**Product**
A ready-built two-inch FPV racing quadcopter: a small four-rotor craft flown through its own camera. We sell it from our catalogue to racing clubs and hobby shops.

**Why**
Club pilots crash often and repair at the field. They also find small craft slow to turn on the spot.

**Volume and price**
- 300 a year.
- Middle of the market: cost matters, but so do flying qualities and spares.

**Targets**
- Within 160 x 160 mm with the propellers turning, and 60 mm high.
- Flying mass at most 110 g with battery.
- Full thrust at least three times the weight.
- Turning moment in yaw at least half as much again as propeller drag alone gives.
- A three-minute race at 60 W mean, on 7.4 V.
- A crash knock of 60 N upward at any motor breaks nothing.
- Camera angle adjustable from level to 40 degrees up, and it stays put in a crash.
- Control and picture hold over a 200 m course.
- Propellers and battery change by hand. Settings are reached by USB without opening the craft.
- Indoor halls and dry grass; no flying in rain.

**Must fit**
- Clubs' two-cell packs: 24 x 45 x 12 mm, 28 g, 450 mAh, XT30 socket.
- Digital camera, 14 mm wide, with M2 side threads.
- Digital video transmitter, 5.8 GHz, 29 mm square, four M2 holes on a 20 mm square.
- Radio control at 2.4 GHz.
- Flight boards on four M2 holes on a 25.5 mm square.
- Micro motors on four M2 screws on a 9 mm circle; two-inch propellers for 1.5 mm shafts.

**Our shop**
An assembly workshop with soldering benches, a small lathe and a mill. Regular suppliers cover moulding, casting, sheet metal, composite cutting, circuit boards, machining, several kinds of 3D printing, rubber goods and finishing.

---

**What the air and the gates ask**

I work with a flying mass of 98 g, which weighs 0.96 N, so each rotor carries 0.24 N in a hover. At the limit of 110 g, three times the weight is 3.2 N, or a little over 0.8 N a rotor.

The crash sets the structure. A knock of 60 N at one motor is sixty times the craft's weight and slows it at 60 / 0.098 = 612 m/s². The 28 g pack then pushes with 17 N, and the 3 g camera with about 2 N. I allow for the same forces in a crash from ahead.

**Turning on the spot: lean the rear rotors**

With four upright rotors, only propeller drag turns the craft. In a hover that is 1.5 mN m a rotor, or 3.0 mN m for a diagonal pair. The brief wants half as much again.

I lean the two rear rotors by 20 degrees, so that part of their thrust acts sideways at the tail. The thrusts balance about 9 mm behind the side posts and the rear rotors sit at 53.1, a lever of 44 mm. One rear rotor adds 0.24 x sin 20° x 44 = 3.6 mN m. With the right directions of rotation it helps the drag, so the pair gives about 6.5, or 2.2 times as much. The price is 6% of the rear lift. The rear rotors also sit closer in than the front ones, so the controller's mixing must be set for unequal levers.

I point the rear thrust inward at the tail. With that lean, an upright motor would tip its disc toward the middle. On the same pads its centre would lie at x 23.9, and the blades would reach across the centre line into each other. I hang the rear motors instead, shafts down and outward. The disc centres move out to x 32, which leaves 15 mm between the inner tips.

The front rotors stay upright at x 45.4, y 31.9. Their blades clear the camera cage by about 6.5 mm.

**Two levels, with the pack underneath**

One flat plate could carry four upright motors, but not leaning pads or a camera cage. So there are two levels:

- A flat lower plate carries the front motors and the video transmitter.
- A shaped upper frame carries the rear motors, camera, antennas and flight controller.

Three posts hold them 15 mm apart. That leaves 5.9 mm between the transmitter's tallest socket and the controller board, for wires and small parts.

A pack on top would cover the USB opening and stand beside the antennas. Underneath, it can slide aft until the craft nearly balances, with its middle at y -13.5. The craft then lands on its battery strap and cradle. Whether a hard landing dents the pack is open; if it does, the craft needs feet.

**Lower plate: glass-epoxy, 2 mm**

Each front arm is two bars that meet at the motor, 4.5 to 4.9 mm wide. The upper frame's cheeks stand on the front bars and take an upward knock. If the bars share 60 N equally, the front one sees 30 x 33 / 3.25 = 305 MPa and the rear one, 39 mm from the side post, 30 x 39 / 3 = 390, against about 450 for FR4 along its weave. The four bars run in four directions, and off the weave FR4 is weaker, so this doesn't yet show that they hold. At 1.6 mm thick even the front one would be over 470.

Carbon plate is stiffer, but it conducts, and three antennas sit close by. FR4 lets radio through, and a board shop drills and routes it with no tooling.

**Upper frame: one sintered piece**

The frame joins leaning pads, a cage, clips, hooks and glued seats. A mould would need several slides and wouldn't pay at 300 a year. Milling would mean many set-ups. Sintered PA12 needs no supports. It does ask for generous holes, so most M2 screws get 2.4 mm because a hole may come out 0.25 small.

Each rear pad is 3 mm thick and hangs on a strut and a cross member. Flight loads are slight: even all of 1 N on a neck of 4.5 x 3.3 mm gives 2 MPa. The crash is another matter. Even if strut and cross member shared the 60 N equally, such a neck would see 30 x 16.7 / 8.2 = 61 MPa, against about 48 for sintered PA12, and the arm would hold only some 47 N.

So the strut's neck is 6 mm deep. The strut points almost straight at the motor and is sized for all 60 N by itself. Square to its slant the neck is 4.2 mm wide and 17.4 mm from the motor: 60 x 17.4 / 25 = 42 MPa. Toward the deck it deepens as the lever grows. The cross member only steadies it and stays slim, so that it can give a little.

**Motors, propellers and current**

I buy 1202.5 motors of 8000 rpm/V complete, with two flanged ball bearings on a 1.5 mm shaft. They give 1.19 mN m an ampere, beyond the 0.4 A they take to idle.

| | Torque, mN m | Current, A |
|---|---|---|
| Hover | 1.5 | 1.7 |
| Motor rating | 3.7 | 3.5 |
| Full throttle, 42,000 rpm | 5.6 | 5 |
| Peak while speeding up | 7.8 | 7 |

Full throttle is above the steady rating, so it is for bursts only. There each rotor gives 0.9 to 1 N. Gears would add mass for nothing.

The propellers push on. Their grip is estimated at 22 mN m, nearly three times the peak torque, and needs no screws.

The pack gives 60 / 7.4 = 8 A in the mean and 155 / 7.4 = 21 A in bursts. The XT30 plug takes 15 A steadily and 30 A at peak, so the controller limits the total to 29 A.

**Camera that tilts but stays put**

Two nylon spacers fill the gap between camera and cage. Each has an oblong boss bonded in the cheek, so it can't turn. One M2 screw a side is both pivot and clamp. In the crash the camera asks about 10 N mm. Two screws at 80 N, with friction of only 0.2 on a 2.1 mm radius, hold 67. A pin in an arc groove ends the travel at 0 and 45 degrees.

**Boards, radio and wires**

One 31 mm board carries the flight controller and four speed controllers, with three wire holes at each edge for the motors. Separate speed controllers would need room and supply wires of their own. The board hangs on silicone grommets, and sleeve nuts stop on the deck so that tightening can't crush them.

The 2.4 GHz dipole is etched on a blade of laminate and clipped above the roof. The two video antennas stand on the tail. The dipole's lead runs in a groove under the deck. Hooks keep the rear motor leads off the blades, and tape holds the front ones to their arms. A tie holds the video leads to the rear post. The leads to the transmitter have slack to lift the upper level 25 mm.

**Holding the pack**

A sintered cradle takes the pack's tail in a hoop and its nose behind a lip and between two cheeks. The strap only keeps the nose up. In the crash the lip sees 17 x 2 / 3.6 = 9 MPa.

**Building and opening it**

1. Build the upper level complete, with its underside open, and solder the controller's leads.
2. Screw cradle, posts and transmitter to the plate.
3. Hold the levels apart, push in the four plugs, close and screw.
4. Tie the antenna leads, then fit the front motors and the propellers.

To open it, the post tie is cut, and the lead tape and the front motors come off.

**Check against the brief**

- Size: met, 143 x 137 mm and 49 mm high.
- Mass: about 98 g by estimate; to be weighed.
- Thrust: met on estimated thrust. At 0.9 N a rotor it is 3.5 / 0.96 = 3.6 times the weight.
- Yaw: met by calculation, 2.2 times drag alone.
- Race time: missed if a reserve is kept; to be tested. 3.33 Wh / 60 W is 3.3 minutes to an empty pack, but only 2.7 with a fifth kept back. Three minutes would then take 3 / 0.8 = 3.75 Wh, or about 510 mAh. Before release I ask the buyer: may the clubs race on such a pack in the same size, or land with a tenth left?
- Crash: not shown yet. The front arms' bars must be widened if FR4 bears less than 390 MPa off its weave; the cheeks' feet that press on them are to be tested. The rear struts see 42 MPa, against about 48 for sintered PA12 without notches, and a rear arm must be tested at 60 N before the upper frame is released. I keep the frame in one piece and sell it as a spare.
- Camera: met, 0 to 45 degrees, and by calculation held in the crash.
- 200 m range: to be tested, with the dipole's tuning.
- Changes by hand: met. Propellers push on with about 30 N; strap and plug need no tools. USB: open. The roof slot is 10.6 x 3.8 mm, but the socket and adapter lead aren't in the model yet and must be chosen to fit beside the dipole's lead, which takes about 1 mm of the slot's length.
- Dry use: met in halls; the motors are open and not for rain. Grass is to be tested: the rear blades sweep only 15 mm above the ground, so a start may need a mat, or the craft feet.
- Must fit: met as drawn, with 0.3 mm on each side of the pack and the brief's hole patterns.
- Repair at the field: partly met. The motors are soldered to the controller, so a new one takes an iron. Do the clubs carry one, or must I add plugs?
- Price: not costed.

Other weak spots:

- The rear blades pass the cradle at only 2.3 mm; how far a landing bends the arm must be worked out.
- There is no fuse, and pulling the plug is the only switch; the buyer has yet to say if that will do.
- The controller warns of a low pack but doesn't cut it off.
- The receiver runs only with the pack plugged in.

design.py (build123d, millimetres) builds the pieces and their assembly, and ends with product, the parts list, where each made piece names the folder of its shop programs. Its other words: bodies: what moves as one, the first standing still; joins: how the copies of a body hold; joints: a tree, each at 0 in the pose drawn; holds_by: the pair that keeps a setting, or hand, or load; flexible: thin and springy; stops: copies that meet at the end of a range; cables: drawn only; order: each copy with the way it comes from, and how far; show: about six seconds of the product at work; in_place: wound, tied or threaded where it sits; yearly: how many are made in a year; spec: the ratings, loads, sizes and flows of such a product; turn: leaves its place by turning; drives: what moves each axis; tools: tool points with their payload; balances: it walks, flies, swims or balances. Part 1 of 2:

FILE: design.py
"""Two-inch FPV quadcopter with a V-tail: a flat lower plate with two upright front motors, and a sculpted
upper frame with the camera cage and two hanging rear motors that are canted outward.
x to the right, y forward from the side posts, z up from the underside of the lower plate."""
import math

from build123d import *


# ---- Layout. In an outline, a third number is the radius of that corner.
PLATE_T = 2
POST_D, POST_H, POST_THREAD = 3.5, 15, 5
POSTS = [(23, 0), (-23, 0), (0, -23.8)]
DECK_Z, DECK_T = PLATE_T + POST_H, 1.5
DECK_TOP = DECK_Z + DECK_T
FRONT_X, FRONT_Y, ARM_ANGLE = 45.4, 31.9, 39.6
REAR_X, REAR_Y, REAR_Z, CANT, PAD_TURN = 27.5, -53.1, 21.6, 20, 25.4
FRONT_PHASE, REAR_PHASE = 98.6, 21.5
M2, M2_PITCH, M2_CLEAR, M2_CORE = 2, 0.4, 2.2, 1.6
M2_SINTERED, M2_CLOSE = 2.4, 2.3  # a sintered hole may come out 0.25 small
MOTOR_PCD, SHAFT_HOLE = 9, 4.3  # micro motor mount: 4 x M2 on a 9 mm circle
PAD_W, PAD_R, PAD_T = 11.2, 2.2, 3
WHOOP_SQUARE = 25.5  # whoop board mount: 4 x M2 on a 25.5 mm square
VTX_SQUARE = 20  # 4 x M2 on a 20 mm square

# ---- Lower plate, right half
PLATE_NOSE = [(0, 24.6, 20), (38.2, 33.9, 4)]
PLATE_FLANK = [(25.4, 7.9, 7), (25.4, -1.6, 2.5), (7.2, -19.8, 10), (2.7, -26.9, 1.5), (0, -26.9)]
ARM_WINDOW = [(8.5, 21.6, 1.2), (37.8, 29.1, 1.2), (40, 25.9, 1.2), (18.3, 7.9, 2), (8.5, 17, 2)]
STRAP_SLOT_X, STRAP_SLOT = 18.6, (10.4, 2)

# ---- Upper frame, right half
DECK = [(0, 21.2), (8.4, 21.2, 2.5), (10.4, 23), (12.6, 23), (12.6, 15), (25.4, 2.2, 2), (25.4, -2.4, 2), (16.9, -10.9, 4), (16.6, -15.8),
        (18.6, -19.6, 4), (23.1, -19.4, 0.4), (22.1, -27.6), (21.6, -29.6), (19, -27), (13.5, -15), (0, -15)]
CAGE_IN, CAGE_TOP_X, CAGE_OUT, CAGE_FOOT_X = 10.2, 11.8, 12.8, 14.9
CAGE_TOP, ROOF_Z, ROOF_T, ROOF_REAR = 23.6, 23.3, 1.3, -3.7
SHOULDER_Y = (-9, 8.5, 15)
CHEEK_EDGE = [(ROOF_REAR, CAGE_TOP), (40.4, CAGE_TOP, 8.3), (48.3, 4.6, 1.5)]
CHEEK_EDGE_OUT = [(ROOF_REAR, 22), (39.9, 22, 7), (47.5, 4.6, 1.5)]
CHEEK_FOOT = [(46.6, 1, 1.5), (39.6, 2, 1), (37.4, -1.2, 3), (28.2, -1.8, 1), (28.2, PLATE_T), (24.8, PLATE_T),
              (24.8, 3.7, 0.6), (29.8, 4.3, 2), (33, 6.6, 3), (33, 11, 3), (26.5, DECK_Z, 3), (ROOF_REAR, DECK_Z)]
SCOOP = [(12, [(30.6, 25), (30.6, 16.6, 2), (47, 15), (47, 25)]), (13, [(29, 25), (29, 15.2, 3), (47, 13.2), (47, 25)])]
CHIN = [(29.2, -1.2, 1), (36.5, -0.6, 1), (36.5, 4.2, 1), (29.2, 4.2, 1)]
RECESS = [(DECK_TOP, 11.1, 5.2, 6.8, 0.8), (19, 9.2, 6.4, 8.3, 1.5), (20.4, 7.8, 7.4, 9.4, 2), (24, 4.4, 8.7, 11.2, 2.8)]  # z, rear y, half widths, radius
HUMP_ROOM = (21, 8)
USB_SLOT, USB_SLOT_Y = (10.6, 3.8, 0.9), -0.5
COAX_X, COAX_GROOVE = -4.6, (1.3, 17, 1)  # under the deck, from the slot toward the receiver
LUG, LUG_AT, LUG_EYE, LUG_BAR = (4.4, 4, 8.2), (10.4, 19.2), (2.3, 1.4), 1.4  # the right one takes the battery lead's tie, the left one the capacitor
LUG_TIP = DECK_Z - LUG[2]
BROW = [(21, -7.6, -11), (22.2, -5.9, -8.3), (ROOF_Z, ROOF_REAR, ROOF_REAR - 0.1)]  # z, y of its edge in the middle and at the side
SPINE = [(0, -3), (12, -3), (13, -16), (9.6, -16.9, 4), (4.5, -37.5, 20), (4.9, -43.4, 1), (6.2, -44.4), (6.2, -47.2), (0, -47.2)]
TAIL_Y = SPINE[-1][1]
SPINE_SIDE = [(-3, DECK_Z), (-3, 21.5), (-14, 21.3, 40), (TAIL_Y, 23.3), (TAIL_Y, DECK_Z)]
VALLEY = [(-12, 8.4), (TAIL_Y, 1.6)]  # y, half width at VALLEY_TOP
VALLEY_TOP, VALLEY_LEAN = 24, 28
VALLEY_FLOOR = [(-12.4, 21.7), (-18, 18.6, 5), (-27.5, 18.7, 6), (-32, 20.3, 5), (TAIL_Y - 1, 21.1)]
BOWL = [(18.7, -15, 2.6, 0.9), (19.2, -12.2, 4.9, 1.9), (20.3, -9.6, 6.9, 2.6), (22, -7, 8.9, 3)]  # z, y of its front, half width, radius
BOWL_WIDEST, BOWL_REAR = -12.6, -21
COVE = [(-5, 10.1, 21.4, 2.2), (-10, 10.6, 21.2, 2.9), (-13, 11.4, 21.2, 2.9), (-16, 12.6, 21.3, 2.4)]  # y, corner x and z, size
STRUT = [(10, -2), (11.6, -2), (15.1, -12.3), (24.8, -36.4), (20.3, -36.4), (10.4, -10.6, 6), (10, -6)]
STRUT_SIDE = [(-2, DECK_Z), (-2, 23), (-6.3, 25.3, 2), (-15.5, 25.3, 4), (-36.4, 23.3), (-36.4, 17.3), (-26.5, 16.7, 20),
              (-19.3, 12.2, 8), (-18, 10.6, 0.8), (-16.4, 10.9, 0.8), (-16.2, DECK_Z)]
# Strut and knuckle are deep enough to take a knock of 60 N at the motor without the cross member: 37 MPa at the neck.
KNUCKLE = [(-36.4, (20.3, 17.3), (24.8, 17.3), (24.8, 23.3), (20.3, 23.3)),
           (-40, (21.7, 17), (26.5, 17.7), (26.1, 22.8), (21.6, 22.4)),
           (-43.6, (22.4, 16.9), (28.7, 19), (27.9, 22.9), (21.9, 20.9))]  # y, four corners
PAD_INNER = -6.6
FIN_COVE = [(-19.3, 17.6, 2), (-24, 19.5, 1.7), (-28.6, 21.3, 0.5)]  # y, x at the strut, size
CROSS = [(4, -43.1), (23.4, -43.1, 3), (21.7, -38.6), (24.5, -40), (25.5, -46), (22.5, -50.5), (21.4, -50.5), (21.3, TAIL_Y, 2.2), (4, TAIL_Y)]
CROSS_SIDE = [(4, DECK_Z), (4, 22), (21, 19.1, 6), (25.5, 20.7), (25.5, 18.2), (21.5, 16.4, 6)]
CROSS_FACET = [(6.2, 2.9, 1.9), (17, 0.1, 0.1)]  # x, how far the bevel of the rear edge reaches forward and down
LEDGE = [(0, -50.2), (3.7, -50.2, 5.2), (5.9, -55.4, 0.8), (11.1, -55.2, 1.2), (11.1, -46), (0, -46)]
LEDGE_Z, LEDGE_T, LEDGE_COVE, LEDGE_BEVEL = 20, 1.9, 1.3, 0.35
EAR, EAR_DROP = [(10, -49.7), (12.9, -49.7, 0.6), (12.9, -53.4, 2.5), (11, -54.9), (10, -54.9)], 0.4
HOOK_AT, HOOK_TURN, HOOK_W = (20.3, -21.6, DECK_Z), 22, 2  # under the fin, for the motor leads
HOOK = [(1.6, 0.3), (1.6, -1.3), (-1, -1.3), (-1, -2.2), (2.5, -2.2, 0.8), (2.5, 0.3)]
COUNTERBORE_D, COUNTERBORE_H, SPOT_D = 4.1, 0.5, 4.6

# ---- Dipole and its two clips: v runs up the blade, n is square to it
DIPOLE_Y, DIPOLE_Z, DIPOLE_TILT, DIPOLE_T = -7.6, 29.4, 47, 1
CLIP_X, CLIP_W = 10.7, 1.4
DIPOLE = [(0, 5.1), (4, 4.8), (9.5, 2.5), (22, 2.2), (27.5, 0.7), (27.5, -0.7), (24, -2.8), (11.6, -3), (11.6, -2.2), (9.8, -2.2),
          (9.8, -3), (8.3, -3.1), (5, -5.6), (3.3, -6.7), (0.8, -6.7), (0, -5.4)]
# The upper arm tapers from 2 at its root: a knock of 5 N on one clip gives 34 MPa and bends it 0.5.
CLIP = [(-9.2, 0.3), (-7.4, 2, 0.5), (-3.8, 2.6, 3), (3.7, 1.5, 0.8), (3.7, 0.55), (3.1, 0.15), (2.6, 0.15), (2.6, 0.6), (-3.8, 0.6), (-3.8, 0.05), (-2.2, 0.05),
        (-2.2, -0.55), (3.4, -0.55, 0.3), (3, -1.7, 0.7), (-2.6, -2.2, 3), (-3.6, -4.4), (-6.5, -4.4)]  # open at the tip to take the blade
CLIP_PEG, CLIP_PEG_Y = (1, 1, 2), -1.7
BUTTRESS, BUTTRESS_W = [(-8, -0.8), (1.6, -0.8), (1.4, -1.7, 0.5), (-2.6, -2.2, 3), (-3.6, -4.4), (-6.5, -4.4)], 3.2  # under the blade, against a knock from the side
FEED_X, FEED_V = 1.1, -3.6
DIPOLE_ARM = 21  # the copper ends well inside the blade: the laminate slows the wave, and this length is in tune at 2.44 GHz

# ---- Video antennas
ANTENNA_FOOT, ANTENNA_RISE, ANTENNA_SPLAY = (7.5, -50.8, LEDGE_Z), 45, 21
ANTENNA = [(0, -2.6), (2.1, -2.6), (2.3, -2.4), (2.3, 3.2, 0.3), (2, 3.3), (1.95, 3.9, 0.25), (1.65, 3.95), (1.65, 8.1), (0.5, 8.1), (0.5, 13.4), (0, 13.4)]
SEAT_D, SEAT_WALL, SEAT_FLOOR, PLUG_WAY = 5.1, 0.9, -2.6, 3.2  # a slot in the floor passes the lead with its plug on

# ---- Camera, in its own frame: y along the lens, z up, origin on the pivot
PIVOT_Y, PIVOT_Z, CAMERA_TILT, TILT_RANGE = 36.3, 19.8, 25, (0, 45)
CAMERA_W, CAMERA_BACK, CAMERA_FRONT, CAMERA_TOP, CAMERA_BOTTOM = 14, -3, 4.2, 2.1, -11.6  # 14 mm nano camera, two M2 inserts a side
EAR_D, EAR_L, EAR_STEP, CAMERA_THREAD, CAMERA_BROW = 5.6, 3.6, 0.2, 4.4, 1.5
CAMERA_NOTCH, CAMERA_NOTCH_AT, CAMERA_CHIP, CAMERA_CHIP_AT = (1.3, 3.4, 3), (5.3, 3.6, -0.4), (2.8, 0.6, 2), (-2.2, -4.6)
LENS_Z, LENS_RINGS, GLASS_D = -5.5, [(11.2, 0.4), (9, 0.7), (6.6, 1)], 4.6
CAMERA_BOARDS = [(-3.2, 1.2, 1.5), (-5.7, 0.7, 1.1)]  # front face, thickness, top edge
CAMERA_PLUG_Y, CAMERA_LEAD = CAMERA_BOARDS[1][0] - CAMERA_BOARDS[1][1], (-11.2, -0.9)
SPACER = [(29.3, 21.9, 1.2), (39.9, 21.9, 6), (44.2, 12.6, 1.2), (35.5, 12, 1.5), (29.3, 19, 1.5)]
SPACER_BOSS = [(33.4, 18, 0.9), (31.9, 19.6, 0.9), (31.9, 21.6, 0.9), (38.8, 21.6, 3.9), (40.4, 18, 0.9)]
PIN_R, PIN_L, PIN_OUT, PIN_THREAD, PIN_ENTRY = 4, 4, 1.5, 3, -38  # a set screw in each lower insert runs in an arc groove and ends the tilt
SPACER_PLAY, SPACER_BEVEL, BOSS_X = 0.25, 0.9, 13.3

# ---- Motor, size 1202.5, 9 slots and 12 poles, bought complete and balanced
FOOT_D, FOOT_H, BASE_HUB_D, FOOT_BLEND = 3.6, 2.1, 7.4, 1.1
TUBE_D, TUBE_TOP, CLIP_ROOM_D, CLIP_ROOM_H, CLIP_WAY = 5.6, 6, 5.5, 1.5, 3.2
SHAFT_D, BEARING_D, BEARING_W, FLANGE_D, FLANGE_W = 1.5, 4, 2, 5, 0.6  # bearing F681XZZ
INNER_RING_D, RING_GAP, SHIELD_T, OUTER_BORE, BALLS, BALL_D, BALL_PCD = 2.3, 0.05, 0.3, 3.2, 7, 0.8, 2.8
RING_D, RING_BORE, RING_Z, RING_H = 15.8, 14.2, 3.4, 2.9
END_RING_D, END_RING_BORE, END_RING_T, END_RING_PILOT = 15.6, 12.8, 0.5, 0.3
STATOR_D, STATOR_H, SLOTS, TOOTH_W, SHOE_T, SLOT_MOUTH, YOKE_D = 12, 2.5, 9, 1.1, 0.5, 0.9, 6.8
STATOR_STOP_D, COIL_T = 6.4, 0.55
MAGNET_T = 0.9
BELL_SEAT, BELL_TOP, BELL_HUB_D = RING_Z + RING_H, 8.1, 7
BELL_UNDER, BELL_BORE, BELL_FLAT_D, BELL_RIM_H, BELL_STEP = 6.9, 12.6, 9, 0.4, 0.25
BELL_CREASE, WINDOW_OUTER, WINDOW_INNER, WINDOW_ARC, WINDOW_CORNER = 6.9, 6.4, 3.7, 64, 0.6
BELL_HOLE_PCD, BELL_HOLE_D = 4.6, 1.2
COLLAR_D, PRESS = 2, 0.02
SHAFT_END, SHAFT_TOP, GROOVE_D, GROOVE_W, CLIP_D, CLIP_T, SHIM_T = -0.4, 13.5, 1.2, 0.4, 3, 0.3, 0.2
END_PLAY, GLUE_GAP, RUN_GAP, CHAMFER = 0.05, 0.04, 0.01, 0.15  # the end play is set with shims of 0.1 to 0.3

# ---- Propeller, 52 mm, bought; z from the underside of its hub
HUB_H, HUB_BORE, HUB_LEAD_IN, BLADES = 4.7, SHAFT_D - 0.01, 0.3, 3  # goes on with about 30 N and holds 22 N mm, three times the peak torque
HUB_CORNER, HUB_FLANK, HUB_TURN, HUB_ROUND = 4.3, 3.1, 40, 1.5  # a triangle with bulging sides
BLADE = [(2, -1.4, 0.8, 2, 3.5, 1.5), (3.6, -1.6, 0.6, 3.6, 4, 1.4), (5.3, -1.9, 0.5, 4.6, 4.4, 1.2), (7.5, -2.2, 0.5, 5, 4.6, 1.1),
         (10, -2.3, 0.6, 5.1, 4.5, 1), (13, -2.3, 0.8, 4.9, 4.2, 1), (16.5, -2.2, 1.2, 4.3, 3.8, 0.9), (20, -2, 1.6, 3.5, 3.4, 0.9),
         (23, -1.8, 1.9, 2.7, 3, 0.8), (25.2, -1.5, 2.1, 2, 2.7, 0.7), (26, -1.1, 2.2, 1.3, 2.6, 0.7)]  # radius, trailing y and z, leading y and z, thickness
BLADE_EDGE, CAMBER, CHORD_STEPS = 0.5, 0.05, [0, 0.1, 0.3, 0.5, 0.7, 0.9, 1]

# ---- Boards, battery and fasteners
VOLTS = 7.4
FC_W, FC_T, FC_HOLE, FC_MOUTH, FC_TURN = 31, 1, 4, 2.4, 45
GROMMET_D, GROMMET_TOP, GROMMET_FOOT, GROMMET_SQUEEZE = 5.4, 2.2, 1.2, 0.2
SLEEVE_D, SLEEVE_L, SLEEVE_AF, SLEEVE_HEAD = 3, GROMMET_TOP + FC_T + GROMMET_FOOT, 5, 1.2
FC_Z = DECK_Z - GROMMET_TOP - FC_T
MOTOR_PADS, MOTOR_PAD_PITCH = 14.25, 3.05  # three wire holes at each edge of the flight controller
BATTERY_PADS = [(13.6, 7.3), (7.3, 13.6)]  # plus, minus
VTX_PADS, RECEIVER_PADS, PAD_PITCH = (7.5, -14.3), (-7.5, -14.3), 1.27
VTX_W, VTX_T, VTX_SPACER_D, VTX_SPACER_H, VTX_SHIELD = 29, 1, 3.8, 2, (12, 14, 2.2)
VTX_Z = PLATE_T + VTX_SPACER_H
VTX_TOP = VTX_Z + VTX_T
SUPPLY_AT, SUPPLY_SOCKET, SUPPLY_PLUG, SUPPLY_PITCH = (13.6, 3.3), (6, 4.2, 2.9), (5, 3, 2), 1  # JST SH, 4 poles; the place is the socket's mouth
VIDEO_AT, VIDEO_SOCKET, VIDEO_PLUG = (0, 11.5), (13, 3, 2), (11.8, 1.5, 1.2)  # 20 micro-coaxial poles, as on the camera
PLUG_GRIP, PLUG_EAR = 2, 1
JACK_AT, JACK_TURN, JACK_D, JACK_H, JACK_BASE = (13, -3.9), 25, 2, 1.25, (2.6, 2.6, 0.35)  # U.FL
ANTENNA_PLUG_D, ANTENNA_PLUG_H, FERRULE, FERRULE_Z = 2.8, 2.4, (2.9, 1.8, 1.5), 1.55
RECEIVER, RECEIVER_Y, RECEIVER_JACK, TAPE_T = (10, 10, 1.6), -32, (-3, -1), 0.8
CAPACITOR_D, CAPACITOR_L, CAPACITOR_X, CAPACITOR_SADDLE = 6.3, 9, -3.6, 0.4
BATTERY, BATTERY_R, STRAP_W, STRAP_T = (24, 45, 12), 2, 8, 1.2
BATTERY_Y = -13.5  # brings the centre of mass within 4 of where the four thrusts balance, y = -9
PACK_FRONT, PACK_REAR = BATTERY_Y + BATTERY[1] / 2, BATTERY_Y - BATTERY[1] / 2
CUSHION, CUSHION_T = [(12, PACK_FRONT + 0.4, 0.5), (12, -13, 2), (7, -27, 1.5)], 1
CRADLE_T, CRADLE_WALL, CRADLE_PLAY, CRADLE_LIP, HOOP_L = 1.6, STRAP_T, (0.3, 0.5), 2, 7.5  # the play is across and along the pack
CRADLE_NOSE, CRADLE_WAIST, CRADLE_WINDOW, HOOP_WINDOW, HOOP_BEVEL, LIP_W = 13, (9, -19), (12, 13, 2), (16, 6, 2), (1.2, 2), 15
PACK_TOP = -CRADLE_T - CUSHION_T
XT30, XT30_AT, XT30_PITCH, XT30_CUP_D = (10.2, 5.2), (-2.7, 31, -8.6), 5, 3  # XT30U, 20.1 long when mated
XT30_NOSE, XT30_PLUG, XT30_SOCKET = 6, (10, 3.7), (3.4, 3)  # lengths of housing and solder cups
POWER_WIRE, TIE_W, TIE_T, TIE_HEAD = 2, 1.8, 0.8, (3, 2.6, 3)
VIDEO_WIRE, POST_TIE_Z = 1, 7.2
TIED_X = (POST_D + VIDEO_WIRE) / 2  # an antenna lead rises on each side of the rear post
LEAD_TAPE_AT, LEAD_TAPE, LEAD_TAPE_W, LEAD_TAPE_T = (-18, -2.15, -PLATE_T / 2), (7.2, PLATE_T), 4, 0.2  # from a front motor's mounting face
HEAD_D, HEAD_H, KEY_AF, SUNK_D, SUNK_RIM, NUT_H = 3.5, 1.3, 1.3, 3.8, 0.2, 1.6
LIFT = BATTERY[2] + STRAP_T - PACK_TOP

BOTTOM = (Align.CENTER, Align.CENTER, Align.MIN)
TOP = (Align.CENTER, Align.CENTER, Align.MAX)


def polar(radius, angle, x=0, y=0):
    return x + radius * math.cos(math.radians(angle)), y + radius * math.sin(math.radians(angle))


def outline(points, plane=Plane.XY):
    """A face through points, with the corners rounded that have a radius."""
    corners, ends = [Vector(*p[:2]) for p in points], []
    for k, corner in enumerate(corners):
        back, on = (corners[k - 1] - corner).normalized(), (corners[(k + 1) % len(corners)] - corner).normalized()
        radius, half = points[k][2] if len(points[k]) > 2 else 0, math.radians(back.get_angle(on)) / 2
        reach = radius / math.tan(half)
        ends.append((corner + back * reach, corner + (back + on).normalized() * (radius / math.sin(half) - radius) if radius else None, corner + on * reach))
    edges = []
    for k, (start, middle, end) in enumerate(ends):
        if middle is not None:
            edges.append(Edge.make_three_point_arc(start, middle, end))
        edges.append(Edge.make_line(end, ends[(k + 1) % len(ends)][0]))
    face = Face(Wire(edges))
    return plane * (face if face.normal_at().Z > 0 else -face)


def whole(half):
    """A symmetric outline from its right half."""
    return [*half, *[(-p[0], *p[1:]) for p in reversed(half) if p[0]]]


def at_x(x):
    return Plane.YZ.offset(x)


def at_y(y):
    return Plane.XZ.offset(-y)


def at_z(z):
    return Plane.XY.offset(z)


def cove(plane, x, z, size, way):
    """The section of a fillet in the corner at x, z, sunk a little into both of its walls."""
    with BuildSketch(plane) as section:
        with BuildLine():
            arc = ThreePointArc((x + way * size, z), (x + way * 0.3 * size, z + 0.3 * size), (x, z + size))
            Polyline(arc @ 1, (x - way * 0.4, z - 0.4), arc @ 0)
        make_face()
    return section.sketch.face()


def common(plan, side, way):
    """What a plan and a side profile have in common."""
    with BuildPart() as body:
        extrude(outline(plan), 40)
        extrude(outline(side, way), 70, both=True, mode=Mode.INTERSECT)
    return body.part


# ---- Where things sit
def pad_place(side=1):
    return Pos(side * REAR_X, REAR_Y, REAR_Z) * Rot(0, -side * CANT, 0)


def antenna_place(side=1):
    x, y, z = ANTENNA_FOOT
    return Pos(side * x, y, z) * Rot(0, 0, side * ANTENNA_SPLAY) * Rot(90 - ANTENNA_RISE, 0, 0)


DIPOLE_PLACE = Pos(0, DIPOLE_Y, DIPOLE_Z) * Rot(0, 0, 180) * Rot(DIPOLE_TILT, 0, 0)
CAMERA_PLACE = Pos(0, PIVOT_Y, PIVOT_Z) * Rot(CAMERA_TILT, 0, 0)
FC_PLACE = Pos(0, 0, FC_Z) * Rot(0, 0, FC_TURN)
CAPACITOR_PLACE = Pos(CAPACITOR_X, LUG_AT[1], LUG_TIP + CAPACITOR_SADDLE - CAPACITOR_D / 2) * Rot(0, -90, 0)
FC_HOLES = [polar(WHOOP_SQUARE / math.sqrt(2), 90 * k) for k in range(4)]
VTX_HOLES = [polar(VTX_SQUARE / math.sqrt(2), 45 + 90 * k) for k in range(4)]
SUNK_HOLES = [*VTX_HOLES, POSTS[2]]
FEET = [polar(MOTOR_PCD / 2, 45 + 90 * k) for k in range(4)]
FRONT_HOLES = [polar(MOTOR_PCD / 2, ARM_ANGLE + 45 + 90 * k, FRONT_X, FRONT_Y) for k in range(4)]
PAD_CORNERS = [(*polar(PAD_W / math.sqrt(2), ARM_ANGLE + turn, FRONT_X, FRONT_Y), PAD_R) for turn in (45, -45)]
PLATE = whole([*PLATE_NOSE, *PAD_CORNERS, *PLATE_FLANK])
# Front left, front right, rear right, rear left. The leads leave each motor along its -x.
MOUNTS = [Pos(-FRONT_X, FRONT_Y, PLATE_T) * Rot(0, 0, 180 - ARM_ANGLE), Pos(FRONT_X, FRONT_Y, PLATE_T) * Rot(0, 0, ARM_ANGLE),
          *[pad_place(side) * Pos(0, 0, -PAD_T) * Rot(0, 0, side * PAD_TURN - 90) * Rot(180, 0, 0) for side in (1, -1)]]
PROPS = [*[Pos(side * FRONT_X, FRONT_Y, PLATE_T + BELL_TOP) * Rot(0, 0, 90 + side * (FRONT_PHASE - 90)) for side in (-1, 1)],
         *[pad_place(side) * Pos(0, 0, -PAD_T - BELL_TOP - HUB_H) * Rot(0, 0, 90 + side * (REAR_PHASE - 90)) for side in (1, -1)]]


# ---- Frame
def make_lower_plate():
    """Glass-epoxy, 450 MPa in bending: a front arm bears 70 N at its motor."""
    with BuildPart() as plate:
        extrude(outline(PLATE), PLATE_T)
        with BuildSketch():
            for side in (1, -1):
                add(outline([(side * x, y, r) for x, y, r in ARM_WINDOW]))
                with Locations((side * STRAP_SLOT_X, 0)):
                    SlotOverall(*STRAP_SLOT, rotation=90)
                with Locations((side * FRONT_X, FRONT_Y)):
                    Circle(SHAFT_HOLE / 2)
            with Locations(*plate_holes()):
                Circle(M2_CLEAR / 2)
        extrude(amount=PLATE_T, mode=Mode.SUBTRACT)
    return plate.part


def plate_holes():
    """Posts, video transmitter, motors, and the spare hole under the flight controller's rear screw."""
    return [*POSTS, *VTX_HOLES, FC_HOLES[3], *[(side * x, y) for side in (1, -1) for x, y in FRONT_HOLES]]


def roof():
    """The block between the cheeks, with the recess behind the camera and the brow at its rear."""
    front = DECK[0][1]
    with BuildPart() as block:
        extrude(outline(whole([(CAGE_IN, front), (CAGE_IN, ROOF_REAR + 1)]), at_z(DECK_Z)), ROOF_Z - DECK_Z)
        loft([outline(whole([(wide, front + 1), (wide, front - 5, 12), (narrow, rear, r)]), at_z(z)) for z, rear, narrow, wide, r in RECESS], mode=Mode.SUBTRACT)
        loft([outline(whole([(CAGE_IN, ROOF_REAR + 1), (CAGE_IN, side), (0, middle)]), at_z(z)) for z, middle, side in BROW], ruled=True)
    return block.part


def valley():
    """The V between the ribs of the spine, cut off below by its stepped floor."""
    with BuildPart() as groove:
        loft([outline([(wide, VALLEY_TOP), (-wide, VALLEY_TOP), (0, VALLEY_TOP - wide / math.tan(math.radians(VALLEY_LEAN)))], at_y(y)) for y, wide in VALLEY], ruled=True)
        extrude(outline([*VALLEY_FLOOR, (TAIL_Y - 1, VALLEY_TOP + 1), (VALLEY_FLOOR[0][0], VALLEY_TOP + 1)], Plane.YZ), CAGE_IN, both=True, mode=Mode.INTERSECT)
    return groove.part


def cheek():
    """The right wall of the cage. Its foot stands on the plate's front bar, and its shoulder slopes down to the wing."""
    rear, full, nose = SHOULDER_Y
    with BuildPart() as wall:
        extrude(outline(CHEEK_EDGE + CHEEK_FOOT, at_x(CAGE_IN)), CAGE_TOP_X - CAGE_IN)
        loft([outline(CHEEK_EDGE + CHEEK_FOOT, at_x(CAGE_TOP_X)), outline(CHEEK_EDGE_OUT + CHEEK_FOOT, at_x(CAGE_OUT))], ruled=True)
        loft([outline(points, at_x(x)) for x, points in SCOOP], ruled=True, mode=Mode.SUBTRACT)
        extrude(offset(outline(SPACER_BOSS, at_x(CAGE_IN)), SPACER_PLAY, mode=Mode.PRIVATE), CAGE_OUT - CAGE_IN, mode=Mode.SUBTRACT)
        shoulder = [(CAGE_OUT, DECK_TOP), (CAGE_FOOT_X, DECK_TOP), (CAGE_OUT, CHEEK_EDGE_OUT[0][1])]
        extrude(outline(shoulder, at_y(full)), full - ROOF_REAR)
        loft([outline(shoulder, at_y(full)), Vertex(CAGE_OUT, nose, DECK_TOP)], ruled=True)
        loft([outline([(CAGE_IN, DECK_TOP), shoulder[1], (CAGE_TOP_X, CAGE_TOP), (CAGE_IN, CAGE_TOP)], at_y(ROOF_REAR)),
              outline([(CAGE_IN + 1, DECK_TOP), (CAGE_FOOT_X + 0.6, DECK_TOP), (CAGE_FOOT_X - 0.6, CAGE_TOP), (CAGE_IN + 1, CAGE_TOP)], at_y(rear - 2))], ruled=True)
    return wall.part


def rear_arm():
    """The right strut and cross member, and the canted motor pad in which they meet."""
    place, neck = pad_place(), TAIL_Y - REAR_Y
    outer = (PAD_W / 2 - neck * math.sin(math.radians(PAD_TURN))) / math.cos(math.radians(PAD_TURN))
    corners = [(*polar(PAD_W / math.sqrt(2), PAD_TURN + turn), PAD_R) for turn in (-45, -135)]
    bend = (-PAD_W / 2 - PAD_INNER * math.cos(math.radians(PAD_TURN))) / math.sin(math.radians(PAD_TURN))
    root = [(place * Pos(e, neck, n)).position for e, n in ((PAD_INNER, -PAD_T), (outer, -PAD_T), (outer, 0), (PAD_INNER, 0))]
    with BuildPart() as arm:
        add(common(STRUT, STRUT_SIDE, Plane.YZ))
        loft([outline(points, at_y(y)) for y, *points in [*KNUCKLE, (TAIL_Y, *[(p.X, p.Z) for p in root])]])
        extrude(outline([(outer, neck), *corners, (PAD_INNER, bend, 3), (PAD_INNER, neck)], Plane(place)), -PAD_T)
        add(common(CROSS, CROSS_SIDE, Plane.XZ))
        (x0, z0), (x1, z1, _) = CROSS_SIDE[1:3]
        crest = [z0 + (z1 - z0) * (x - x0) / (x1 - x0) for x, _, _ in CROSS_FACET]
        loft([outline([(TAIL_Y - reach / 2, z - 1.5 * drop), (TAIL_Y + 1.5 * reach, z + drop / 2), (TAIL_Y - reach / 2, z + drop)], at_x(x))
              for (x, reach, drop), z in zip(CROSS_FACET, crest)], ruled=True, mode=Mode.SUBTRACT)
        with BuildSketch(Plane(place)):
            Circle(SHAFT_HOLE / 2)
            with PolarLocations(MOTOR_PCD / 2, 4, PAD_TURN + 45):
                Circle(M2_SINTERED / 2)
        extrude(amount=PAD_T + 1, both=True, mode=Mode.SUBTRACT)
        extrude(outline(HOOK, Plane(Pos(*HOOK_AT) * Rot(0, 0, HOOK_TURN) * Rot(90, 0, 0))), HOOK_W / 2, both=True)
    return arm.part


def tail():
    """The right half of the antenna ledge, with its ear and the socket under it."""
    with BuildPart() as shelf:
        extrude(outline(LEDGE, at_z(LEDGE_Z)), -LEDGE_T)
        chamfer([edge for edge in shelf.edges().group_by(Axis.Z)[-1] if edge.center().X > 0.1 and edge.center().Y < TAIL_Y], LEDGE_BEVEL)
    with BuildPart() as ledge:
        with Locations(antenna_place() * Pos(0, 0, SEAT_FLOOR - SEAT_WALL)):
            Cylinder(SEAT_D / 2 + SEAT_WALL, 6, align=BOTTOM)
        extrude(outline(LEDGE, at_z(LEDGE_Z - 0.5)), -10, mode=Mode.INTERSECT)
        add(shelf.part)
        extrude(outline(EAR, at_z(LEDGE_Z - EAR_DROP)), EAR_DROP - LEDGE_T)
    return ledge.part


def make_upper_frame():
    clip_plane = Plane(DIPOLE_PLACE * Pos(-CLIP_X, 0, 0) * Plane.YZ.location)
    with BuildPart() as frame:
        extrude(outline(DECK, at_z(DECK_Z)), DECK_T)
        add(common(SPINE, SPINE_SIDE, Plane.YZ))
        add([cheek(), rear_arm(), tail()])
        extrude(outline(CHIN, at_x(0)), CAGE_IN)
        extrude(cove(at_x(0), TAIL_Y, LEDGE_Z, LEDGE_COVE, -1), CROSS_FACET[0][0], dir=(1, 0, 0))
        loft([cove(at_y(y), x, z, size, -1) for y, x, z, size in COVE])
        loft([cove(at_y(y), x, DECK_TOP - 0.05, size, 1) for y, x, size in FIN_COVE])
        extrude(outline(CLIP, clip_plane), CLIP_W / 2, both=True)
        extrude(outline(BUTTRESS, clip_plane), BUTTRESS_W / 2, both=True)
        with Locations((CLIP_X + 0.1, CLIP_PEG_Y, ROOF_Z)):
            Box(*CLIP_PEG, align=BOTTOM)
        inner, outer = LUG_AT[0] - LUG[0] / 2, LUG_AT[0] + LUG[0] / 2
        extrude(outline([(inner, DECK_Z), (inner, LUG_TIP, LUG_BAR), (outer, LUG_TIP), (outer, DECK_Z)], at_y(LUG_AT[1])), LUG[1] / 2, both=True)
        with Locations(antenna_place() * Pos(0, 0, SEAT_FLOOR)):
            Cylinder(SEAT_D / 2, 10, align=BOTTOM, mode=Mode.SUBTRACT)
        with BuildSketch(Plane(antenna_place() * Pos(0, 0, SEAT_FLOOR))):
            Circle(SEAT_D / 2)
            Rectangle(SEAT_D + 1, PLUG_WAY, mode=Mode.INTERSECT)
        extrude(amount=-4, mode=Mode.SUBTRACT)
        mirror(about=Plane.YZ)
        add(roof())

        # the dished valley between the ribs of the spine
        add(valley(), mode=Mode.SUBTRACT)
        loft([outline(whole([(0, front, 2 * r), (wide, BOWL_WIDEST + (z - BOWL[-1][0]) * 1.2, r), (wide / 3, BOWL_REAR)]), at_z(z)) for z, front, wide, r in BOWL], mode=Mode.SUBTRACT)

        # room for the USB socket, and the slot that reaches it
        with BuildSketch(at_z(DECK_Z)):
            with Locations((0, USB_SLOT_Y)):
                RectangleRounded(*HUMP_ROOM, 2)
        extrude(amount=ROOF_Z - ROOF_T - DECK_Z - 0.6, mode=Mode.SUBTRACT)
        with BuildSketch(at_z(DECK_Z)):
            with Locations((0, USB_SLOT_Y)):
                RectangleRounded(*USB_SLOT)
        extrude(amount=CAGE_TOP - DECK_Z, mode=Mode.SUBTRACT)

        # the way of the dipole's lead, the eye for the cable tie and the saddle of the capacitor
        with Locations((COAX_X, USB_SLOT_Y - (HUMP_ROOM[1] + COAX_GROOVE[1]) / 2 + 0.5, DECK_Z)):
            Box(*COAX_GROOVE, align=BOTTOM, mode=Mode.SUBTRACT)
        with Locations((*LUG_AT, LUG_TIP + LUG_BAR)):
            Box(LUG_EYE[0], LUG[1], LUG_EYE[1], align=BOTTOM, mode=Mode.SUBTRACT)
        with Locations(CAPACITOR_PLACE):
            Cylinder(CAPACITOR_D / 2 + GLUE_GAP, CAPACITOR_L + 1, align=BOTTOM, mode=Mode.SUBTRACT)

        # screws of the posts and of the flight controller; the latter's holes are closer, to leave a seat for the sleeve nuts
        for places, across in ((POSTS, M2_SINTERED), (FC_HOLES, M2_CLOSE)):
            with Locations(*[(x, y, DECK_Z) for x, y in places]):
                Cylinder(across / 2, 4, align=BOTTOM, mode=Mode.SUBTRACT)
        with Locations(*[(x, y, DECK_TOP - COUNTERBORE_H) for x, y in FC_HOLES]):
            Cylinder(COUNTERBORE_D / 2, 4, align=BOTTOM, mode=Mode.SUBTRACT)
        with Locations((*POSTS[2], DECK_TOP)):
            Cylinder(SPOT_D / 2, 4, align=BOTTOM, mode=Mode.SUBTRACT)
    return frame.part


def make_post():
    with BuildPart() as post:
        Cylinder(POST_D / 2, POST_H, align=BOTTOM)
        chamfer(post.edges().filter_by(GeomType.CIRCLE), CHAMFER)
        Cylinder(M2_CORE / 2, POST_H, align=BOTTOM, mode=Mode.SUBTRACT)
        with Locations((0, 0, 0), (0, 0, POST_H - POST_THREAD)):
            Cylinder(M2 / 2, POST_THREAD, align=BOTTOM, mode=Mode.SUBTRACT)
    return post.part


def make_right_spacer():
    """Lies between camera and cheek; its oblong boss is bonded in the cheek's slot, so that it neither turns nor rattles."""
    inner, outer = CAMERA_W / 2, CAGE_IN
    with BuildPart() as spacer:
        extrude(outline(SPACER, at_x(inner)), outer - inner)
        chamfer(spacer.faces().sort_by(Axis.X)[0].edges(), SPACER_BEVEL)
        extrude(outline(SPACER_BOSS, at_x(outer)), BOSS_X - outer)
        chamfer(spacer.faces().sort_by(Axis.X)[-1].edges(), CHAMFER)
        with BuildSketch(at_x(inner)):
            with Locations((PIVOT_Y, PIVOT_Z)):
                Circle(M2_SINTERED / 2)
        extrude(amount=BOSS_X - inner, mode=Mode.SUBTRACT)
        with BuildSketch(at_x(inner)):
            groove, spare = M2 + 2 * SPACER_PLAY, math.degrees(SPACER_PLAY / PIN_R)
            places = [polar(PIN_R, tilt - 90, PIVOT_Y, PIVOT_Z) for tilt in (TILT_RANGE[0] + spare, CAMERA_TILT, TILT_RANGE[1] - spare)]
            SlotArc(Edge.make_three_point_arc(*places), groove)
            with Locations(polar(PIN_R, PIN_ENTRY, *places[1])):
                Rectangle(2 * PIN_R, groove, rotation=PIN_ENTRY)
        extrude(amount=PIN_OUT + SPACER_PLAY, mode=Mode.SUBTRACT)
    return spacer.part


def make_left_spacer():
    with BuildPart() as spacer:
        add(make_right_spacer())
        mirror(about=Plane.YZ, mode=Mode.REPLACE)
    return spacer.part


def make_dipole():
    """Half-wave dipole for 2.4 GHz, etched on a blade of laminate; two notches locate it in its clips."""
    with BuildPart() as blade:
        extrude(outline(whole([(x, v, 0.3) for x, v in DIPOLE])), DIPOLE_T)
    return blade.part


# ---- Motor
def turned(profile):
    """A solid of revolution about z from (radius, z) points."""
    with BuildPart() as piece:
        revolve(outline(profile, Plane.XZ), Axis.Z)
    return piece.part


def ring(outside, bore, z, height):
    return turned([(bore / 2, z), (outside / 2, z), (outside / 2, z + height), (bore / 2, z + height)])


def base_outline():
    """A hub with four round feet."""
    with BuildSketch() as feet:
        Circle(BASE_HUB_D / 2)
        with PolarLocations(MOTOR_PCD / 4, 4, 45):
            SlotCenterToCenter(MOTOR_PCD / 2, FOOT_D)
        fillet([v for v in feet.vertices() if abs(Vector(v).length - BASE_HUB_D / 2) < 1e-3 and min(abs(v.X), abs(v.Y)) > 0.1], FOOT_BLEND)
    return feet.face()


def make_motor_base():
    with BuildPart() as base:
        extrude(base_outline(), FOOT_H)
        Cylinder(STATOR_STOP_D / 2, RING_Z, align=BOTTOM)
        Cylinder(TUBE_D / 2, TUBE_TOP, align=BOTTOM)
        chamfer(base.faces().sort_by(Axis.Z)[-1].edges(), CHAMFER)
        Cylinder(BEARING_D / 2, TUBE_TOP, align=BOTTOM, mode=Mode.SUBTRACT)
        Cylinder(CLIP_ROOM_D / 2, CLIP_ROOM_H, align=BOTTOM, mode=Mode.SUBTRACT)
        Box(2 * MOTOR_PCD, CLIP_WAY, BEARING_LOW, align=BOTTOM, mode=Mode.SUBTRACT)  # the clip slides in and out from the side
        with Locations(*FEET):
            Cylinder(M2 / 2, FOOT_H, align=BOTTOM, mode=Mode.SUBTRACT)
    return base.part


def make_stator():
    with BuildPart() as core:
        with BuildSketch(at_z(RING_Z)):
            Circle(STATOR_D / 2)
            Circle(STATOR_D / 2 - SHOE_T, mode=Mode.SUBTRACT)
            with PolarLocations(STATOR_D / 2, SLOTS, 180 / SLOTS):
                Rectangle(4 * SHOE_T, SLOT_MOUTH, mode=Mode.SUBTRACT)
            with PolarLocations((STATOR_D - SHOE_T) / 4, SLOTS):
                Rectangle((STATOR_D - SHOE_T) / 2, TOOTH_W)
            Circle(YOKE_D / 2)
            Circle((TUBE_D + GLUE_GAP) / 2, mode=Mode.SUBTRACT)
        extrude(amount=STATOR_H)
    return core.part


def make_winding():
    """Nine coils, and the ring of wire under them that links them in three phases."""
    inner, outer = YOKE_D / 2 + 0.1, STATOR_D / 2 - SHOE_T - 0.2
    with BuildPart() as coil:
        with BuildSketch(at_x(inner)):
            with Locations((0, RING_Z + STATOR_H / 2)):
                RectangleRounded(TOOTH_W + 2 * COIL_T, STATOR_H + 2 * COIL_T, 1.5 * COIL_T)
                Rectangle(TOOTH_W, STATOR_H, mode=Mode.SUBTRACT)
        extrude(amount=outer - inner)
    with BuildPart() as winding:
        with PolarLocations(0, SLOTS):
            add(coil.part)
        add(ring(2 * outer - 1, 2 * inner + 0.6, RING_Z - COIL_T - 0.2, COIL_T))
    return winding.part


def make_flux_ring():
    return ring(RING_D, RING_BORE, RING_Z - END_RING_PILOT, RING_H + END_RING_PILOT)


def make_end_ring():
    """Closes the open end of the rotor and keeps the magnet in; its pilot centres it in the flux ring."""
    with BuildPart() as piece:
        add(ring(END_RING_D, END_RING_BORE, 0, END_RING_T - END_RING_PILOT))
        add(ring(RING_BORE, END_RING_BORE, 0, END_RING_T))
    return piece.part


def make_magnet():
    """One ring, magnetised with twelve alternating poles."""
    return ring(RING_BORE, RING_BORE - 2 * MAGNET_T, RING_Z, STATOR_H)


BELL_SPIGOT, BELL_FOOT = RING_BORE / 2, RING_Z + STATOR_H
BELL_OUTSIDE = [(BELL_SPIGOT, BELL_FOOT), (BELL_SPIGOT, BELL_SEAT), (RING_D / 2, BELL_SEAT), (RING_D / 2, BELL_SEAT + BELL_RIM_H),
                (BELL_CREASE, BELL_SEAT + 2 * BELL_RIM_H), (BELL_HUB_D / 2, BELL_TOP - BELL_STEP), (BELL_HUB_D / 2, BELL_TOP)]
BELL_INSIDE = [(BELL_FLAT_D / 2, BELL_UNDER), (BELL_BORE / 2, BELL_SEAT + 0.2), (BELL_BORE / 2, BELL_FOOT)]


def bell_window():
    """One of three crescent-shaped windows between the spokes."""
    with BuildSketch() as window:
        with BuildLine():
            ends = [polar(WINDOW_OUTER, way * WINDOW_ARC) for way in (1, -1)]
            ThreePointArc(ends[0], (WINDOW_OUTER, 0), ends[1])
            ThreePointArc(ends[1], (WINDOW_INNER, 0), ends[0])
        make_face()
        fillet(window.vertices(), WINDOW_CORNER)
    return window.face()


def make_bell():
    with BuildPart() as bell:
        revolve(outline([*BELL_OUTSIDE, (COLLAR_D / 2, BELL_TOP), (COLLAR_D / 2, BELL_UNDER), *BELL_INSIDE], Plane.XZ), Axis.Z)
        with BuildSketch():
            with PolarLocations(0, 3):
                add(bell_window())
            with PolarLocations(BELL_HOLE_PCD / 2, 4):
                Circle(BELL_HOLE_D / 2)
        extrude(amount=BELL_TOP, mode=Mode.SUBTRACT)
    return bell.part


BEARING_LOW, BEARING_HIGH = CLIP_ROOM_H - FLANGE_W, TUBE_TOP + FLANGE_W
GROOVE_TOP = BEARING_LOW - SHIM_T + END_PLAY


def make_shaft():
    """The collar is pressed into the bell and bears on the upper bearing; a clip in the groove holds the lower one."""
    r, collar = (SHAFT_D - RUN_GAP) / 2, (COLLAR_D + PRESS) / 2
    with BuildPart() as shaft:
        add(turned([(0, SHAFT_END), (r - 0.1, SHAFT_END), (r, SHAFT_END + 0.1), (r, GROOVE_TOP - GROOVE_W), (GROOVE_D / 2, GROOVE_TOP - GROOVE_W),
                    (GROOVE_D / 2, GROOVE_TOP), (r, GROOVE_TOP), (r, BEARING_HIGH), (collar, BEARING_HIGH), (collar, BELL_TOP - CHAMFER),
                    (collar - CHAMFER, BELL_TOP), (SHAFT_D / 2, BELL_TOP), (SHAFT_D / 2, SHAFT_TOP - CHAMFER), (SHAFT_D / 2 - CHAMFER, SHAFT_TOP), (0, SHAFT_TOP)]))
    return shaft.part


def make_outer_ring():
    """With its two shields; z from the flanged face."""
    lip, bore, race = INNER_RING_D / 2 + RING_GAP, OUTER_BORE / 2, (BALL_PCD + BALL_D) / 2
    return turned([(lip, 0), (FLANGE_D / 2, 0), (FLANGE_D / 2, FLANGE_W), (BEARING_D / 2, FLANGE_W), (BEARING_D / 2, BEARING_W), (lip, BEARING_W),
                   (lip, BEARING_W - SHIELD_T), (bore, BEARING_W - SHIELD_T), (bore, (BEARING_W + BALL_D) / 2), (race + 0.1, BEARING_W / 2, BALL_D / 2 + 0.02),
                   (bore, (BEARING_W - BALL_D) / 2), (bore, SHIELD_T), (lip, SHIELD_T)])


def make_inner_ring():
    """With its balls."""
    with BuildPart() as piece:
        add(ring(INNER_RING_D, SHAFT_D, 0, BEARING_W))
        with Locations((0, 0, BEARING_W / 2)):
            with PolarLocations(BALL_PCD / 2, BALLS, 20):
                Sphere(BALL_D / 2 - RUN_GAP)
    return piece.part


def make_shaft_clip():
    """DIN 6799 size 1.2."""
    with BuildPart() as clip:
        with BuildSketch(at_z(BEARING_LOW - SHIM_T - CLIP_T)):
            Circle(CLIP_D / 2)
            Circle(GROOVE_D / 2, mode=Mode.SUBTRACT)
            Polygon((0, 0.45), (0, -0.45), (1.6, -0.7), (1.6, 0.7), align=None, mode=Mode.SUBTRACT)
        extrude(amount=CLIP_T)
    return clip.part


def make_shim():
    return ring(INNER_RING_D, SHAFT_D, BEARING_LOW - SHIM_T, SHIM_T)

# ---- Propellers
def camber_line(row):
    """Points (y, z) along the middle of a blade section from trailing to leading edge, each with half its thickness."""
    _, y0, z0, y1, z1, thick = row
    steep = math.hypot(1, (z1 - z0) / (y1 - y0))
    return [(y0 + (y1 - y0) * s, z0 + (z1 - z0) * s + 4 * CAMBER * (y1 - y0) * s * (1 - s),
             (BLADE_EDGE + (thick * steep - BLADE_EDGE) * (4 * s * (1 - s)) ** 0.75) / 2) for s in CHORD_STEPS]


def along_chord(points):
    return Edge.make_spline([Vector(p) for p in points], parameters=CHORD_STEPS)


def blade_section(row):
    back, face = [along_chord([(y, z + way * half) for y, z, half in camber_line(row)]) for way in (1, -1)]
    return at_x(row[0]) * Face(Wire([face, Edge.make_line(face @ 1, back @ 1), back, Edge.make_line(back @ 0, face @ 0)]))


def make_left_propeller():
    """Turns anticlockwise, seen from above. The bore is the standard push fit on a 1.5 mm shaft."""
    with BuildPart() as blade:
        loft([blade_section(row) for row in BLADE])
    with BuildPart() as propeller:
        with BuildSketch() as hub:
            with BuildLine():
                for turn in range(HUB_TURN, 360, 120):
                    ThreePointArc(polar(HUB_CORNER, turn), polar(HUB_FLANK, turn + 60), polar(HUB_CORNER, turn + 120))
            make_face()
            fillet(hub.vertices(), HUB_ROUND)
        extrude(amount=HUB_H)
        with PolarLocations(0, BLADES):
            add(blade.part)
        Cylinder(HUB_BORE / 2, HUB_H, align=BOTTOM, mode=Mode.SUBTRACT)
        chamfer([edge for edge in propeller.edges().filter_by(GeomType.CIRCLE) if edge.radius < SHAFT_D / 2], HUB_LEAD_IN)
    return propeller.part


def make_right_propeller():
    with BuildPart() as propeller:
        add(make_left_propeller())
        mirror(about=Plane.XZ, mode=Mode.REPLACE)
    return propeller.part


# ---- Camera
def make_camera_body():
    with BuildPart() as body:
        extrude(outline(whole([(CAMERA_W / 2 - EAR_STEP, CAMERA_TOP, 2.5), (CAMERA_W / 2 - EAR_STEP, CAMERA_BOTTOM, 1.5)]), at_y(CAMERA_FRONT)), CAMERA_FRONT - CAMERA_BACK)
        chamfer(body.faces().sort_by(Axis.Y)[-1].edges(), 0.4)
        for y, way in ((CAMERA_FRONT, -1), (CAMERA_BACK, 0.6)):
            extrude(outline([(y, CAMERA_TOP), (y + way * CAMERA_BROW, CAMERA_TOP), (y, CAMERA_TOP - abs(way) * CAMERA_BROW)], Plane.YZ), CAMERA_W, both=True, mode=Mode.SUBTRACT)
        for side in (1, -1):
            with Locations(Plane(origin=(side * CAMERA_W / 2, 0, 0), z_dir=(side, 0, 0))):
                Cylinder(EAR_D / 2, EAR_L, align=TOP)
                Cylinder(M2 / 2, CAMERA_THREAD, align=TOP, mode=Mode.SUBTRACT)
            with Locations(Plane(origin=(side * (CAMERA_W / 2 - EAR_STEP), 0, -PIN_R), z_dir=(side, 0, 0))):
                Cylinder(M2 / 2, PIN_THREAD, align=TOP, mode=Mode.SUBTRACT)
        with Locations(*[(side * CAMERA_NOTCH_AT[0], *CAMERA_NOTCH_AT[1:]) for side in (1, -1)]):
            Box(*CAMERA_NOTCH, align=BOTTOM, mode=Mode.SUBTRACT)
        with Locations(Plane(origin=(0, CAMERA_FRONT, LENS_Z), z_dir=(0, 1, 0))):
            for across, high in LENS_RINGS:
                Cylinder(across / 2, high, align=BOTTOM)
    return body.part


def make_camera_lens():
    return turned([(0, 0), (GLASS_D / 2, 0), (GLASS_D / 2, 0.1), (GLASS_D / 4, 0.45, 3), (0, 0.45)])


def make_camera_boards():
    """Sensor board and interface board, on four pillars."""
    half = CAMERA_W / 2 - 0.7
    with BuildPart() as boards:
        for y, thick, top in CAMERA_BOARDS:
            edge = [(half - 2.4, top - 0.4), (half - 1.8, top), (half, top, 0.8), (half, CAMERA_BOTTOM + 0.9, 0.8)] if thick > 1 else [(half, top, 0.8), (half, CAMERA_BOTTOM + 1.3, 0.8)]
            extrude(outline(whole(edge), at_y(y)), thick)
        with BuildSketch(at_y(CAMERA_BACK)):
            with Locations((0, LENS_Z)):
                with GridLocations(2 * half - 2.6, 9, 2, 2):
                    Circle(0.6)
        extrude(amount=CAMERA_BACK - CAMERA_BOARDS[1][0])
    return boards.part


def make_camera_shield():
    """Covers the chips on the back of the interface board, under the plug."""
    with BuildPart() as shield:
        extrude(outline(whole([(CAMERA_W / 2 - 1.1, CAMERA_LEAD[1] - 0.7, 0.3), (CAMERA_W / 2 - 1.1, CAMERA_BOTTOM + 1.7, 0.6)]), at_y(CAMERA_PLUG_Y)), 0.7)
        with Locations((CAMERA_CHIP_AT[0], CAMERA_PLUG_Y - 0.7, CAMERA_CHIP_AT[1])):
            Box(*CAMERA_CHIP)
    return shield.part


def make_camera_plug():
    """Fine-pitch plug, and the fan of micro-coaxial wires that gathers into the lead."""
    y, (end, z) = CAMERA_PLUG_Y, CAMERA_LEAD
    with BuildPart() as plug:
        extrude(outline(whole([(5.9, y), (5.9, y - 2.1, 0.3)]), at_z(z - 0.6)), 1.2)
        extrude(outline(whole([(3.2, y - 2), (1, end + 1.6, 2), (0.9, end)]), at_z(z - 0.4)), 0.8)
        with Locations((0, y - 0.45, z + 0.6)):
            with GridLocations(0.7, 1, 15, 1):
                Box(0.35, 0.9, 0.5, align=BOTTOM)
    return plug.part


# ---- Electrics
def make_flight_controller():
    """Each hole opens to its corner, by a mouth that the grommet's neck is squeezed through."""
    with BuildPart() as board:
        with BuildSketch():
            RectangleRounded(FC_W, FC_W, (FC_W - WHOOP_SQUARE) / 2)
            with GridLocations(WHOOP_SQUARE, WHOOP_SQUARE, 2, 2):
                Circle(FC_HOLE / 2, mode=Mode.SUBTRACT)
            with PolarLocations((WHOOP_SQUARE + FC_W) / 2 / math.sqrt(2), 4, 45):
                Rectangle(FC_HOLE, FC_MOUTH, mode=Mode.SUBTRACT)
        extrude(amount=FC_T)
    return board.part


def make_grommet():
    """At its free length, which the sleeve nut squeezes by a tenth; z from the underside of the board."""
    bore, neck, flange = SLEEVE_D / 2, FC_HOLE / 2, GROMMET_D / 2
    foot, top = -GROMMET_FOOT - GROMMET_SQUEEZE, FC_T + GROMMET_TOP + GROMMET_SQUEEZE
    return turned([(bore, foot), (flange, foot, 0.3), (flange, 0), (neck, 0), (neck, FC_T), (flange, FC_T), (flange, top, 0.3), (bore, top)])


def make_controller_nut():
    """Sleeve nut: it stays in its grommet, and its end stops on the deck, which sets the squeeze; z from the top of its hexagon."""
    with BuildPart() as nut:
        with BuildSketch():
            RegularPolygon(SLEEVE_AF / 2, 6, major_radius=False)
        extrude(amount=-SLEEVE_HEAD)
        Cylinder(SLEEVE_D / 2, SLEEVE_L, align=BOTTOM)
        Hole(M2 / 2)
    return nut.part


def jack():
    """U.FL receptacle."""
    with BuildPart() as piece:
        Box(*JACK_BASE, align=BOTTOM)
        Cylinder(JACK_D / 2, JACK_H, align=BOTTOM)
    return piece.part


def make_antenna_plug():
    """U.FL plug, with its lead along +x; z from the board."""
    with BuildPart() as plug:
        with Locations((0, 0, JACK_BASE[2])):
            Cylinder(ANTENNA_PLUG_D / 2, ANTENNA_PLUG_H - JACK_BASE[2], align=BOTTOM)
        chamfer(plug.edges().group_by(Axis.Z)[-1], CHAMFER)
        with Locations((FERRULE[0] / 2, 0, FERRULE_Z)):
            Box(*FERRULE)
        Cylinder((JACK_D - PRESS) / 2, JACK_H, align=BOTTOM, mode=Mode.SUBTRACT)
    return plug.part


def side_socket(size, plug):
    """Lies on a board, behind its mouth, which is at the origin and faces +y."""
    with BuildPart() as socket:
        with Locations((0, -size[1] / 2, 0)):
            Box(*size)
        with Locations((0, -plug[1] / 2, 0)):
            Box(*plug, mode=Mode.SUBTRACT)
    return socket.part


def make_side_plug(size):
    """Its nose fills the socket; two ears give the fingers a grip."""
    wide, deep, high = size
    with BuildPart() as plug:
        extrude(outline(whole([(wide / 2, -deep), (wide / 2, PLUG_GRIP / 2), (wide / 2 + PLUG_EAR, PLUG_GRIP / 2), (wide / 2 + PLUG_EAR, PLUG_GRIP, 0.3)])), (high + PRESS) / 2, both=True)
    return plug.part


SUPPLY_PLACE = Pos(*SUPPLY_AT, VTX_TOP + SUPPLY_SOCKET[2] / 2) * Rot(0, 0, -90)
VIDEO_PLACE = Pos(*VIDEO_AT, VTX_TOP + VIDEO_SOCKET[2] / 2)
RECEIVER_PLACE = Pos(0, RECEIVER_Y, DECK_Z - TAPE_T) * Rot(180, 0, 0)
JACKS = [*[Pos(side * JACK_AT[0], JACK_AT[1], VTX_TOP) * Rot(0, 0, -90 - side * (90 - JACK_TURN)) for side in (1, -1)],
         RECEIVER_PLACE * Pos(*RECEIVER_JACK, RECEIVER[2]) * Rot(0, 0, -90)]


def make_video_transmitter():
    with BuildPart() as unit:
        with BuildSketch(at_z(VTX_Z)):
            RectangleRounded(VTX_W, VTX_W, 2)
            with Locations(*VTX_HOLES):
                Circle(M2_CLEAR / 2, mode=Mode.SUBTRACT)
        extrude(amount=VTX_T)
        with Locations((0, 0, VTX_TOP)):
            Box(*VTX_SHIELD, align=BOTTOM)
        add([SUPPLY_PLACE * side_socket(SUPPLY_SOCKET, SUPPLY_PLUG), VIDEO_PLACE * side_socket(VIDEO_SOCKET, VIDEO_PLUG), *[place * jack() for place in JACKS[:2]]])
    return unit.part


def make_receiver():
    with BuildPart() as unit:
        add(block(RECEIVER, 0.5))
        add(Pos(*RECEIVER_JACK, RECEIVER[2]) * jack())
    return unit.part


def block(size, radius):
    with BuildPart() as piece:
        with BuildSketch():
            RectangleRounded(*size[:2], radius)
        extrude(amount=size[2])
    return piece.part


def make_battery_cradle():
    """Lies under the plate. A hoop with an end wall takes the pack's tail, a lip and two cheeks its nose, so that the strap only has to keep the nose up"""
    inside, floor = BATTERY[0] / 2 + CRADLE_PLAY[0], PACK_TOP - BATTERY[2]
    front, rear = PACK_FRONT + CRADLE_PLAY[1], PACK_REAR - CRADLE_PLAY[1]
    side, end, mouth, cheek_rear = inside + CRADLE_WALL, rear - CRADLE_WALL, rear + HOOP_L, STRAP_W / 2 + 1
    with BuildPart() as cradle:
        extrude(outline(whole([(side, CRADLE_NOSE, 3), (side, CUSHION[1][1], 4), (*CRADLE_WAIST, 4), (CRADLE_WAIST[0], rear)])), -CRADLE_T)
        extrude(outline(whole([(side, 0, CRADLE_T + BATTERY_R), (side, floor - CRADLE_WALL, BATTERY_R + CRADLE_WALL)]), at_y(mouth)), HOOP_L + CRADLE_WALL)
        extrude(outline(whole([(inside, -CRADLE_T, BATTERY_R), (inside, floor, BATTERY_R)]), at_y(mouth)), HOOP_L, mode=Mode.SUBTRACT)
        extrude(outline([(end, 0), (end + HOOP_BEVEL[0], 0), (end, -HOOP_BEVEL[1])], Plane.YZ), side, both=True, mode=Mode.SUBTRACT)  # the rear blades pass at 2.3
        chamfer([edge for edge in cradle.edges() if abs(edge.center().Y - mouth) < 1e-3 and abs(edge.center().X) < inside + 0.1 and floor - 0.1 < edge.center().Z < 0.1 - CRADLE_T], 0.3)
        with BuildSketch():
            with Locations((0, front + CRADLE_WALL / 2)):
                Rectangle(LIP_W, CRADLE_WALL)
            with Locations((0, (cheek_rear + front) / 2)):
                with GridLocations(inside + side, 1, 2, 1):
                    Rectangle(CRADLE_WALL, front - cheek_rear)
        extrude(amount=PACK_TOP - CRADLE_LIP)
        with BuildSketch(at_y(rear)):
            with Locations((0, PACK_TOP - BATTERY[2] / 2)):
                RectangleRounded(*HOOP_WINDOW)
        extrude(amount=CRADLE_WALL, mode=Mode.SUBTRACT)
        with BuildSketch():
            RectangleRounded(*CRADLE_WINDOW)
        extrude(amount=-CRADLE_T, mode=Mode.SUBTRACT)
        with Locations(*[Pos(x, y, -CRADLE_T) * Rot(180, 0, 0) for x, y in SUNK_HOLES]):
            CounterSinkHole(M2_SINTERED / 2, SUNK_D / 2 + SUNK_RIM, CRADLE_T, 90)
    return cradle.part
